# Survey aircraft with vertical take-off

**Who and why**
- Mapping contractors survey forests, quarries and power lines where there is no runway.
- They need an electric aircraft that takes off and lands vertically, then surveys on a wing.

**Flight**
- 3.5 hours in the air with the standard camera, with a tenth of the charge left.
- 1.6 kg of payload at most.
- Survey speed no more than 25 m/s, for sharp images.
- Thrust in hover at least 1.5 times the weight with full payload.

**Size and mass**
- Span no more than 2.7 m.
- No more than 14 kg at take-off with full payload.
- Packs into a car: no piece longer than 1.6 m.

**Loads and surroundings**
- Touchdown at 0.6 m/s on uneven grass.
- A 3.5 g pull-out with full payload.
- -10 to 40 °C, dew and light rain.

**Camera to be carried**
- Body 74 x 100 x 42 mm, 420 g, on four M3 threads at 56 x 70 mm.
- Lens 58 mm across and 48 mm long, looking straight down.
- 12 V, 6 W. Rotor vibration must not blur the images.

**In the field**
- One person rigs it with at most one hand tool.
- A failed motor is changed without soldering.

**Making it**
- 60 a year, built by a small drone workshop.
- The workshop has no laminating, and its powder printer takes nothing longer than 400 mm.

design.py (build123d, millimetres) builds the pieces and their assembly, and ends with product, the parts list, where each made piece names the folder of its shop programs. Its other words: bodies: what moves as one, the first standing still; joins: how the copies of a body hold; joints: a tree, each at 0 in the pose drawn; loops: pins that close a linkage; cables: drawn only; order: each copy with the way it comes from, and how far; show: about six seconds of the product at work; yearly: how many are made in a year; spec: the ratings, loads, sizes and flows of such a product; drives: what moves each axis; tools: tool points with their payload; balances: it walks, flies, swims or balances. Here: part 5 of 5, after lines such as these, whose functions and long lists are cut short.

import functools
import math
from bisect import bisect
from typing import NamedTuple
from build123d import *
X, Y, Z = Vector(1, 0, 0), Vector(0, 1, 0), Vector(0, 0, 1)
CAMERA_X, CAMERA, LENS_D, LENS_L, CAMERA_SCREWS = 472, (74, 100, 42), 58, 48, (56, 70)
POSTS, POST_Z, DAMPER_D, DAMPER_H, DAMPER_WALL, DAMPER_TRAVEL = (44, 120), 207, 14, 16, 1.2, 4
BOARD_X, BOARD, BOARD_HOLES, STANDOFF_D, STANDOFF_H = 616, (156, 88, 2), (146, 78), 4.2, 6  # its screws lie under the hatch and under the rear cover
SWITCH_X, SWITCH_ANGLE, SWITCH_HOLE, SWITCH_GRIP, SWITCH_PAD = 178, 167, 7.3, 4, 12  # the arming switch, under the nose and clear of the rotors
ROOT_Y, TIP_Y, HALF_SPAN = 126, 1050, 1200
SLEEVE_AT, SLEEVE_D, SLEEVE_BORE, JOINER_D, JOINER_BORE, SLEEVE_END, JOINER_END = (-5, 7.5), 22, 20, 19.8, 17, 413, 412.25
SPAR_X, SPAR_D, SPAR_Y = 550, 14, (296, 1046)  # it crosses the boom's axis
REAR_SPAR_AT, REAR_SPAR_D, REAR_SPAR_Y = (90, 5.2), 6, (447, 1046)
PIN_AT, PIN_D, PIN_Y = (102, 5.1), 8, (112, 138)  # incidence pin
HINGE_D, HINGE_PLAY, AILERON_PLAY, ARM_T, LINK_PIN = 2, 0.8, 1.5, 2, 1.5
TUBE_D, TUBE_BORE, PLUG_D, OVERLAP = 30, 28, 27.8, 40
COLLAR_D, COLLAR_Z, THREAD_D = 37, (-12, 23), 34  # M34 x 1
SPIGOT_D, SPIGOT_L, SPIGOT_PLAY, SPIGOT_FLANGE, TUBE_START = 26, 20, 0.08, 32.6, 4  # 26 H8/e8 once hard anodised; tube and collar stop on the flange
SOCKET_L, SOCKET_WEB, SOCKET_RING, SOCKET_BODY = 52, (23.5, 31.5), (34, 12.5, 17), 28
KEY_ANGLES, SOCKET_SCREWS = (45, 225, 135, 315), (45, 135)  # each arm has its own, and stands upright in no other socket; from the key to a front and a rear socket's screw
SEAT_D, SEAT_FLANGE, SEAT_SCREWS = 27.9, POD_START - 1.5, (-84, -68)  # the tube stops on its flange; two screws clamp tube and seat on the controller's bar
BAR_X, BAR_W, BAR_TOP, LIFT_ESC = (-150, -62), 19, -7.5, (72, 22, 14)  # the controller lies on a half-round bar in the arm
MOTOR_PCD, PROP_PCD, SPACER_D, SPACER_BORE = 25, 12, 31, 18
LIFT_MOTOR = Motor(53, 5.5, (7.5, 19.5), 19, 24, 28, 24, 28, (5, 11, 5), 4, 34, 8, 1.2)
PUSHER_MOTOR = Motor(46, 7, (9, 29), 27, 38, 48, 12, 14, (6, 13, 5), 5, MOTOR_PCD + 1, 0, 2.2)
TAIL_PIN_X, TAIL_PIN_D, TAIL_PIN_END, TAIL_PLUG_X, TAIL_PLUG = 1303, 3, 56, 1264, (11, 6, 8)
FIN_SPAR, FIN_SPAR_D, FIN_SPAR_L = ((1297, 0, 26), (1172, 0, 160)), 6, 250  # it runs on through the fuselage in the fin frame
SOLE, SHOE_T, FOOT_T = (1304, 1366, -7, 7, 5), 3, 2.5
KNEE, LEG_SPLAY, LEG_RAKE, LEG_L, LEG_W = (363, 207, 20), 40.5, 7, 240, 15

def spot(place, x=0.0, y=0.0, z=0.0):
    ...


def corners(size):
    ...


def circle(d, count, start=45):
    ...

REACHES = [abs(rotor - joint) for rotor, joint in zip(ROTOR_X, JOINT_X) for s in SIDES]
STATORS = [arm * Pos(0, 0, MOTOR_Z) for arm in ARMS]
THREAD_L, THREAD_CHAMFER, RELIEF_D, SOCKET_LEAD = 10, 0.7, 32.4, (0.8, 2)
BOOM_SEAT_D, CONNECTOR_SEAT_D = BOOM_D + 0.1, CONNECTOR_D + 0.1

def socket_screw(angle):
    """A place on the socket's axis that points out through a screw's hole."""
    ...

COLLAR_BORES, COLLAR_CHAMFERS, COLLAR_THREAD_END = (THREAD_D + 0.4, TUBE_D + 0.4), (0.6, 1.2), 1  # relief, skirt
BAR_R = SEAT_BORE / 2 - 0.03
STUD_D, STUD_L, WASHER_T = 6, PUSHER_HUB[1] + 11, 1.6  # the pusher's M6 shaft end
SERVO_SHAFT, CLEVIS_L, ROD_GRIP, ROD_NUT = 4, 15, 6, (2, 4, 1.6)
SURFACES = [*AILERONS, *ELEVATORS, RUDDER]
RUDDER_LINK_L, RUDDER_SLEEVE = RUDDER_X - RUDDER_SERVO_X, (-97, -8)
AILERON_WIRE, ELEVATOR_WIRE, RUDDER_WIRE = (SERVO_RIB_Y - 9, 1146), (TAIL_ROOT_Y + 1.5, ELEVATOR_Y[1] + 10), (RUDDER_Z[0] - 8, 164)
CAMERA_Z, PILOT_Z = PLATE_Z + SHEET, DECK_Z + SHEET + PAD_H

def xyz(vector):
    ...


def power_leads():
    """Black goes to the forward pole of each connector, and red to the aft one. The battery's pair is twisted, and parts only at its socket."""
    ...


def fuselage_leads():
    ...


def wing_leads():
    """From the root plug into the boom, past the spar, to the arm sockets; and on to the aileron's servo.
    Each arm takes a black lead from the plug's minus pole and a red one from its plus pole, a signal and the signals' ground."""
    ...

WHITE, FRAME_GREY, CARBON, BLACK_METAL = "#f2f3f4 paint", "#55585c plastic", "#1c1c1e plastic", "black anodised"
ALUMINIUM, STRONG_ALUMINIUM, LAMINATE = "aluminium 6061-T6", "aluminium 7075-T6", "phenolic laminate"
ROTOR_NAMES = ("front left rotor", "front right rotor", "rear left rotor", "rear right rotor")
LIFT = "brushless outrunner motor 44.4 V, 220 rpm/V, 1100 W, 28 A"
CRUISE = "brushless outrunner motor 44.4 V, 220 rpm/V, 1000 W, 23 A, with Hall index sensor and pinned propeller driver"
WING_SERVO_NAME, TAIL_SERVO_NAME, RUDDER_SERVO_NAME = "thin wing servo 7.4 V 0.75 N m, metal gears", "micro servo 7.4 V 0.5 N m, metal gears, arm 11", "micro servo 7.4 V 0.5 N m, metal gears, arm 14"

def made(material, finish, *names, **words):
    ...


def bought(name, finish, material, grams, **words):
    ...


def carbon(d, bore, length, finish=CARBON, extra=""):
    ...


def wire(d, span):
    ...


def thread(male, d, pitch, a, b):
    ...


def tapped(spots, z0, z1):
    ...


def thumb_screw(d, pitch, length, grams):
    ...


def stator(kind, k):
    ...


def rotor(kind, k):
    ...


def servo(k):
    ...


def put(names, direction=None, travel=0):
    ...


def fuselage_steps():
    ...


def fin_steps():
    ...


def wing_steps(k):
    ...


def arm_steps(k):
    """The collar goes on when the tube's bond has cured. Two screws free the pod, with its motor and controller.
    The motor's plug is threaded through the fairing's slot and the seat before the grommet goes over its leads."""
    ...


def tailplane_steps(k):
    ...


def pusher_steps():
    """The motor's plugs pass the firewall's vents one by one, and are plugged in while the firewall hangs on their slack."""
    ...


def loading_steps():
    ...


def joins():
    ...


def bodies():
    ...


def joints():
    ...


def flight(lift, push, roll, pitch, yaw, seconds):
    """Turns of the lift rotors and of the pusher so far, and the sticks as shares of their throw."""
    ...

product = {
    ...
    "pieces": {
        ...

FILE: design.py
        **made("aluminium 6063-T6", "aluminium", "Controller bar", threads=tapped([(x, 0) for x in SEAT_SCREWS], -BAR_R, BAR_TOP)),
        **made(STRONG_ALUMINIUM, "aluminium", "Tail rod"),
        **made(ALUMINIUM, WHITE, "Side panel"),
        **made("aluminium 6063-T6", "aluminium", "Cooling plate"),
        **made(STRONG_ALUMINIUM, "black paint", "Leg"),
        **made(ALUMINIUM, "aluminium", "Coupling socket", threads=[
            thread(True, THREAD_D, 1, (0, 0, 0), (0, 0, -THREAD_L)), *(thread(False, 3, 0.5, *(spot(socket_screw(a), 0, 0, d / 2) for d in (SOCKET_BODY, CONNECTOR_SEAT_D))) for a in SOCKET_SCREWS)]),
        **made(ALUMINIUM, BLACK_METAL, "Collar", threads=[thread(False, THREAD_D, 1, (0, 0, COLLAR_Z[0]), (0, 0, COLLAR_THREAD_END))]),
        **{name: {"bought": "ISO7380 M3x6", "finish": "blackened steel"} for name in ("Hatch screw, locking patch", "Board screw, thread lock", "Camera screw")},
        "Propeller screw, thread lock": {"bought": "ISO7380 M3x12", "finish": "zinc steel"},
        **{f"{name} screw, thread lock": {"bought": "ISO7380 M3x8", "finish": "zinc steel"} for name in ("Boom", "Seat")},
        **{f"{name} screw": {"bought": "TAPPING 2.2x6.5"} for name in ("Cap", "Servo", "Wing cover", "Tail cover", "Fin cover", "Cooling plate", "Side panel")},
        **{name: {"bought": size} for name, size in {
            "Tray screw": "TAPPING 2.9x9.5", "Leg screw, thread lock": "ISO4762 M3x12", "Motor screw, thread lock": "ISO4762 M3x20", "Pusher screw, thread lock": "ISO4762 M3x8",
            "Firewall screw, locking patch": "ISO7380 M3x8", "Insert": "INSERT M3x4",
            "Key pin": "ISO2338 3x20", "Arm pin": "ISO2338 2x6", "Clevis pin": "ISO2338 1.5x5", "Push rod": "ROD M2x22", "Rudder rod": "ROD M2x105", "O-ring": "ORING 23x1.5", "Collar O-ring": "ORING 30x1.5",
            "Rod nut": "ISO4032 M2", "Pusher washer": "ISO7089 M6", "Pusher nut": "ISO7040 M6"}.items()},
        "Standoff": bought("broaching standoff M3 x 6 with knurled shank, for laminates", "zinc steel", "steel", 0.9, threads=tapped([(0, 0)], STANDOFF_H, -1.5)),
        # Its knurl, 6.3 across, is drawn at the size of its hole
        "Wing insert": bought("heat-set insert M4 x 8 for a 5.6 hole", "brass", "brass", 1, threads=[thread(False, 4, 0.7, (0, 0, 0), (0, 0, -8))]),
        # Its button is drawn as one with its case
        "Arming switch": bought("push-button switch 7 mm, 30 V 0.5 A", "white plastic", "PA6", 3, threads=[thread(True, 7, 0.75, (0, 0, 3), (0, 0, -SWITCH_GRIP))]),
        "Wing socket screw, locking patch": bought("shoulder screw DIN 923 M3x2.5", "zinc steel", "steel", 0.9, threads=[thread(True, 3, 0.5, (0, 0, 0), (0, 0, -4.5))]),
        "Switch nut": bought("panel nut M7x0.75", "zinc steel", "steel", 0.6, threads=[thread(False, 7, 0.75, (0, 0, 0), (0, 0, 1.8))]),
        "Wing thumb screw": thumb_screw(4, 0.7, 30, 3),
        "Tail thumb screw": thumb_screw(3, 0.5, 10, 1),
        "Payload thumb screw": thumb_screw(3, 0.5, 6, 1),
        "Centre sleeve": carbon(SLEEVE_D, SLEEVE_BORE, 2 * ROOT_Y - 1),
        "Wing sleeve": carbon(SLEEVE_D, SLEEVE_BORE, SLEEVE_END - ROOT_Y - 0.5, extra=", wound at 45 degrees"),  # with the skins it takes the boom's pitching moment
        "Wing joiner": carbon(JOINER_D, JOINER_BORE, 2 * JOINER_END),  # 20 x 17, ground to slide
        "Spar": carbon(SPAR_D, SPAR_D - 2, SPAR_Y[1] - SPAR_Y[0]),

        "Rear spar": carbon(REAR_SPAR_D, REAR_SPAR_D - 2, REAR_SPAR_Y[1] - REAR_SPAR_Y[0]),
        "Incidence pin": carbon(PIN_D, 0, PIN_Y[1] - PIN_Y[0]),
        "Tail pin": carbon(TAIL_PIN_D, 0, 2 * TAIL_PIN_END),
        "Fin spar": carbon(FIN_SPAR_D, 0, FIN_SPAR_L),
        "Rudder rod sleeve": carbon(4, 2.1, RUDDER_SLEEVE[1] - RUDDER_SLEEVE[0]),  # 4 x 2, drilled for the glue
        "Front arm": carbon(TUBE_D, TUBE_BORE, REACHES[0] + SEAT_FLANGE - TUBE_START, WHITE, ", drilled to order"),
        "Rear arm": carbon(TUBE_D, TUBE_BORE, REACHES[2] + SEAT_FLANGE - TUBE_START, WHITE, ", drilled to order"),
        "Aileron hinge wire": wire(HINGE_D, AILERON_WIRE),
        "Elevator hinge wire": wire(HINGE_D, ELEVATOR_WIRE),
        "Rudder hinge wire": wire(HINGE_D, RUDDER_WIRE),
        # Each motor is bought whole; its parts are listed apart for their finishes and for what turns
        "Lift motor base": bought(LIFT, "aluminium", "aluminium", 24, threads=tapped(circle(MOTOR_PCD, 4), 0, LIFT_MOTOR.base)),
        "Lift motor winding": bought(LIFT, "copper", "steel", 86),
        "Lift motor can": bought(LIFT, "blackened steel", "steel", 42),
        "Lift motor bell": bought(LIFT, "aluminium", "aluminium", 24, threads=tapped(circle(PROP_PCD, 2, 0), LIFT_MOTOR.hub, LIFT_MOTOR.hub - 6)),
        "Lift motor clip": bought(LIFT, "steel", "steel", 0.2),
        "Lift bearing outer ring": bought(LIFT, "steel", "steel", 1.4),
        "Lift bearing inner ring": bought(LIFT, "steel", "steel", 0.6),
        "Pusher motor base": bought(CRUISE, "aluminium", "aluminium", 28, threads=tapped(circle(MOTOR_PCD, 4), 0, PUSHER_MOTOR.base)),
        "Pusher motor winding": bought(CRUISE, "copper", "steel", 120),
        "Pusher motor can": bought(CRUISE, "zinc steel", "steel", 56),
        "Pusher motor bell": bought(CRUISE, BLACK_METAL, "aluminium", 36),
        "Pusher motor hub": bought(CRUISE, "aluminium", "aluminium", 12, threads=[thread(True, STUD_D, 1, (0, 0, PUSHER_MOTOR.hub + STUD_L), (0, 0, PUSHER_MOTOR.hub + 8))]),
        "Pusher motor clip": bought(CRUISE, "steel", "steel", 0.3),
        "Pusher bearing outer ring": bought(CRUISE, "steel", "steel", 1.9),
        "Pusher bearing inner ring": bought(CRUISE, "steel", "steel", 0.8),
        "Clockwise propeller": bought("carbon propeller 457 x 155, clockwise", "#595b5e plastic", "carbon fibre", 30),
        "Anticlockwise propeller": bought("carbon propeller 457 x 155, anticlockwise", "#595b5e plastic", "carbon fibre", 30),
        "Pusher propeller": bought("carbon pusher propeller 368 x 254, drilled for two drive pins", CARBON, "carbon fibre", 28),
        "Lift controller": bought("brushless motor controller 44.4 V 40 A, current limit set to 28 A, narrow case 72 x 22 x 14", BLACK_METAL, "aluminium", 36),
        "Lead grommet": bought("slit sealing insert, 40 Shore A, for a 25 mm bore and three 3 mm leads", "black rubber", "rubber EPDM", 4),
        "Pusher controller": bought("brushless motor controller 44.4 V 40 A, current limit set to 23 A, with propeller parking", BLACK_METAL, "aluminium", 32),
        "Aileron servo": bought(WING_SERVO_NAME, BLACK_METAL, "aluminium", 23),
        "Aileron servo arm": bought(WING_SERVO_NAME, "black plastic", "PA6", 2),
        "Elevator servo": bought(TAIL_SERVO_NAME, BLACK_METAL, "aluminium", 9),
        "Elevator servo arm": bought(TAIL_SERVO_NAME, "black plastic", "PA6", 1),
        "Rudder servo": bought(RUDDER_SERVO_NAME, BLACK_METAL, "aluminium", 9),
        "Rudder servo arm": bought(RUDDER_SERVO_NAME, "black plastic", "PA6", 1),
        "Clevis": bought("clevis M2", "blackened steel", "steel", 1, threads=[thread(False, 2, 0.4, (CLEVIS_L, 0, 0), (7, 0, 0))]),
        **{f"{name} {half}": bought(f"{kind} {half}", finish, "PA6", grams) for half in ("socket", "plug") for name, kind, finish, grams in (
            ("Arm", "round flanged connector 2 + 2 poles 60 V 30 A,", "black plastic", 6), ("Wing", "floating blind-mate connector 2 + 6 poles 60 V 60 A,", "black plastic", 8),
            ("Bullet", "sleeved bullet connector 3.5 mm 40 A,", "black plastic", 1), ("Tail", "servo connector 3 poles 3 A,", "black plastic", 1), ("Battery", "polarised anti-spark connector with two 8 mm poles, 150 A,", "black plastic", 18))},
        **{f"{name} plug": bought(f"keyed plug {kind}", finish, "PA6", grams) for name, kind, finish, grams in (
            ("Signal", "6 poles 3 A", "white plastic", 0.5), ("Small", "3 poles 3 A", "white plastic", 0.3),
            ("Controller", "2 + 2 poles 60 V 30 A", "yellow plastic", 2), ("Phase", "3 poles 60 V 30 A", "yellow plastic", 2))},
        "Sensor socket": bought("keyed socket 3 poles 3 A", "white plastic", "PA6", 0.4),
        "Power outlet": bought("XT60 connector 60 A, socket", "yellow plastic", "PA6", 4),
        "Power plug": bought("XT60 connector 60 A, plug", "yellow plastic", "PA6", 4),
        "Battery": bought("semi-solid lithium-ion battery 12S 44.4 V 27 Ah 1199 Wh, 135 A and 270 A for 10 s, with fuse, protection and thermistor", "#2b4a7a plastic", "PVC", 4200),
        "Battery strap": bought("hook-and-loop strap 20 wide", "black fabric", "fabric", 8, flexible=True),
        "Autopilot": bought("flight controller 5 V 3 W with three inertial units, barometer and 14 outputs", "black plastic", "ABS", 75),
        "Servo regulator": bought("step-down regulator 60 V to 7.4 V, 8 A steady and 15 A peak, short-circuit proof", BLACK_METAL, "aluminium", 24),
        "Damping pad": bought("self-adhesive damping foam pad 12 x 12 x 8", "grey foam", "foam", 0.3),
        "Telemetry radio": bought("telemetry radio 5 V 2 W with antenna", "aluminium", "aluminium", 28),
        "Receiver": bought("remote control receiver 5 V 0.5 W", "black plastic", "ABS", 10),
        "Satellite receiver": bought("satellite receiver with patch antenna and compass 5 V 0.5 W", "#c9b99a plastic", "ABS", 20),
        "Compass": bought("three-axis compass module 5 V 0.05 W", "black plastic", "ABS", 5),
        "Airspeed sensor": bought("differential pressure sensor 5 V 0.05 W", "black plastic", "ABS", 4),
        "Pitot tube": bought("pitot-static tube 4 x 85", BLACK_METAL, "aluminium", 3),
        "Window": bought("optical glass window 64 x 2", "clear", "glass", 16),
        "Damper": bought("hollow ball damper 14 x 16, silicone 30 Shore A, 3 N/mm, M3 stud and thread", "black rubber", "silicone", 3, threads=[thread(True, 3, 0.5, (0, 0, 0), (0, 0, -6)), *tapped([(0, 0)], DAMPER_H, (DAMPER_H + DAMPER_TRAVEL) / 2)]),
        "Camera": bought("survey camera 12 V 6 W with 35 mm lens", "black plastic", "ABS", 420, threads=tapped(corners(CAMERA_SCREWS), 0, 6)),
    },
    "bodies": dict(bodies()),
    "joins": list(joins()),
    "joints": list(joints()),
    "loops": [{"between": [f"{surface.name} link", surface.name], "at": xyz(surface.horn_pin), "axis": xyz(surface.axis)} for surface in SURFACES],
    # Peaks: 28 A x 0.043 N m/A on a lift motor (52 N at 6800 rpm, which 36 V still give), 23 A x 0.043 on the pusher, and each servo's stall torque through its arm and horn.
    # Hover takes 0.64 N m as drawn, and 0.71 with the full payload, when the rotors can give 1.7 times the weight.
    "drives": [
        *({"joint": name, "by": [stator("Lift", k)[0], rotor("Lift", k)[0]], "rated": 0.78, "peak": 1.2, "speed": 41000} for k, name in enumerate(ROTOR_NAMES)),
        {"joint": "pusher", "by": [stator("Pusher", 0)[0], rotor("Pusher", 0)[0]], "rated": 0.6, "peak": 0.98, "speed": 48000},
        *({"joint": surface.name, "by": servo(k), "rated": peak / 2, "peak": peak, "speed": 420} for k, (surface, peak) in enumerate(zip(SURFACES, (0.8, 0.8, 0.55, 0.55, 0.5)))),
    ],
    "tools": [{"on": "Payload plate-1", "at": [CAMERA_X, 0, CAMERA_Z], "payload_kg": 1.6}],
    # Rails, all from the power board, which the battery feeds through 8 AWG leads, the anti-spark plug and a current sensor (20 mV an ampere):
    #   44.4 V, 42 A in hover, 65 A in transition, 137 A with all five motors at their peak, fused in the battery: an outlet to each wing (12 AWG, 56 A peak) and one to the pusher (14 AWG, 23 A)
    #   5 V for autopilot, radios and sensors, and 12 V for the camera: 2 A steady and 3 A peak each, behind a fuse each
    #   7.4 V, 8 A steady, from the servo regulator on a fused outlet, by 18 AWG and three poles a side to the autopilot's servo rail; the five servos stall at 6 A together
    # Lift motors: wing plug, a 16 AWG pair (28 A peak), a signal and its ground through each collar, a 40 A controller in the arm, three phases out of the pod.
    # Pusher: its pair, a signal and its ground to a 40 A controller under the deck; three phases and the index sensor's lead to sockets in the tail tip, and the motor's own leads through the firewall's vents.
    # Each controller holds its motor to that peak, which a full battery would otherwise exceed.
    # Servos: a three-core lead each from the autopilot, through the wing plugs, the tail plugs and the fin's tongue.
    # To the autopilot: satellite receiver and compass (UART and I2C, 6 cores), radio (UART, 4), airspeed sensor and the nose compass, by which it steers (one I2C lead, 4), receiver (3), camera trigger (2).
    # Stop: the anti-spark plug is the only break in the supply, so that no switch or control lead can cut it in flight; the arming switch and the remote stop cut all outputs.
    # The motors brake electrically. The pusher parks its blades level before a landing; the lift motors have no encoders.
    # Cable ties, the three plugs in the board's headers, and the slack that lets a unit be lifted out are not drawn
    "cables": [*power_leads(), *fuselage_leads(), *wing_leads()],
    "order": [*fuselage_steps(), *fin_steps(), *tailplane_steps(0), *tailplane_steps(1), *pusher_steps(), put("Wing joiner-1", Y, 540), *wing_steps(0), *wing_steps(1),
              *(step for k in range(4) for step in arm_steps(k)), *loading_steps()],
    "show": [flight(0, 0, 1, 1, 1, 0.6), flight(0, 0, -1, -1, -1, 0.8), flight(4, 0, 0, 0, 0, 1.4), flight(7, 3, 0, 0.6, 0, 1.2), flight(7, 7, 0.8, -0.4, 0.6, 1.1), flight(7, 11, 0, 0, 0, 1.1)],
    # Take-off and landing take 75 Wh. With a tenth of the charge in reserve it then flies 3.5 hours with this camera, and 3 with the full payload.
    # Loads: a landing at 0.7 m/s on a foot and on the fin, a lift motor's full thrust, and battery and full payload in a pull-out at 4 g.
    "spec": {"grams": 10500, "volts": 44.4, "watts": 290, "run_hours": 3.5, "size": [None, 2 * HALF_SPAN, None], "loads": [
        {"on": "Leg-2", "newtons": 230, "way": xyz(Z), "at": [*KNEE[:2], 0]}, {"on": "Fin shoe-1", "newtons": 95, "way": xyz(Z), "at": [sum(SOLE[:2]) / 2, 0, 0]},
        {"on": "Motor seat-2", "newtons": 52, "way": xyz(Z), "at": xyz(STATORS[1].position)},
        {"on": "Battery-1", "newtons": 165, "way": xyz(-Z)}, {"on": "Camera-1", "newtons": 63, "way": xyz(-Z)}]},
}
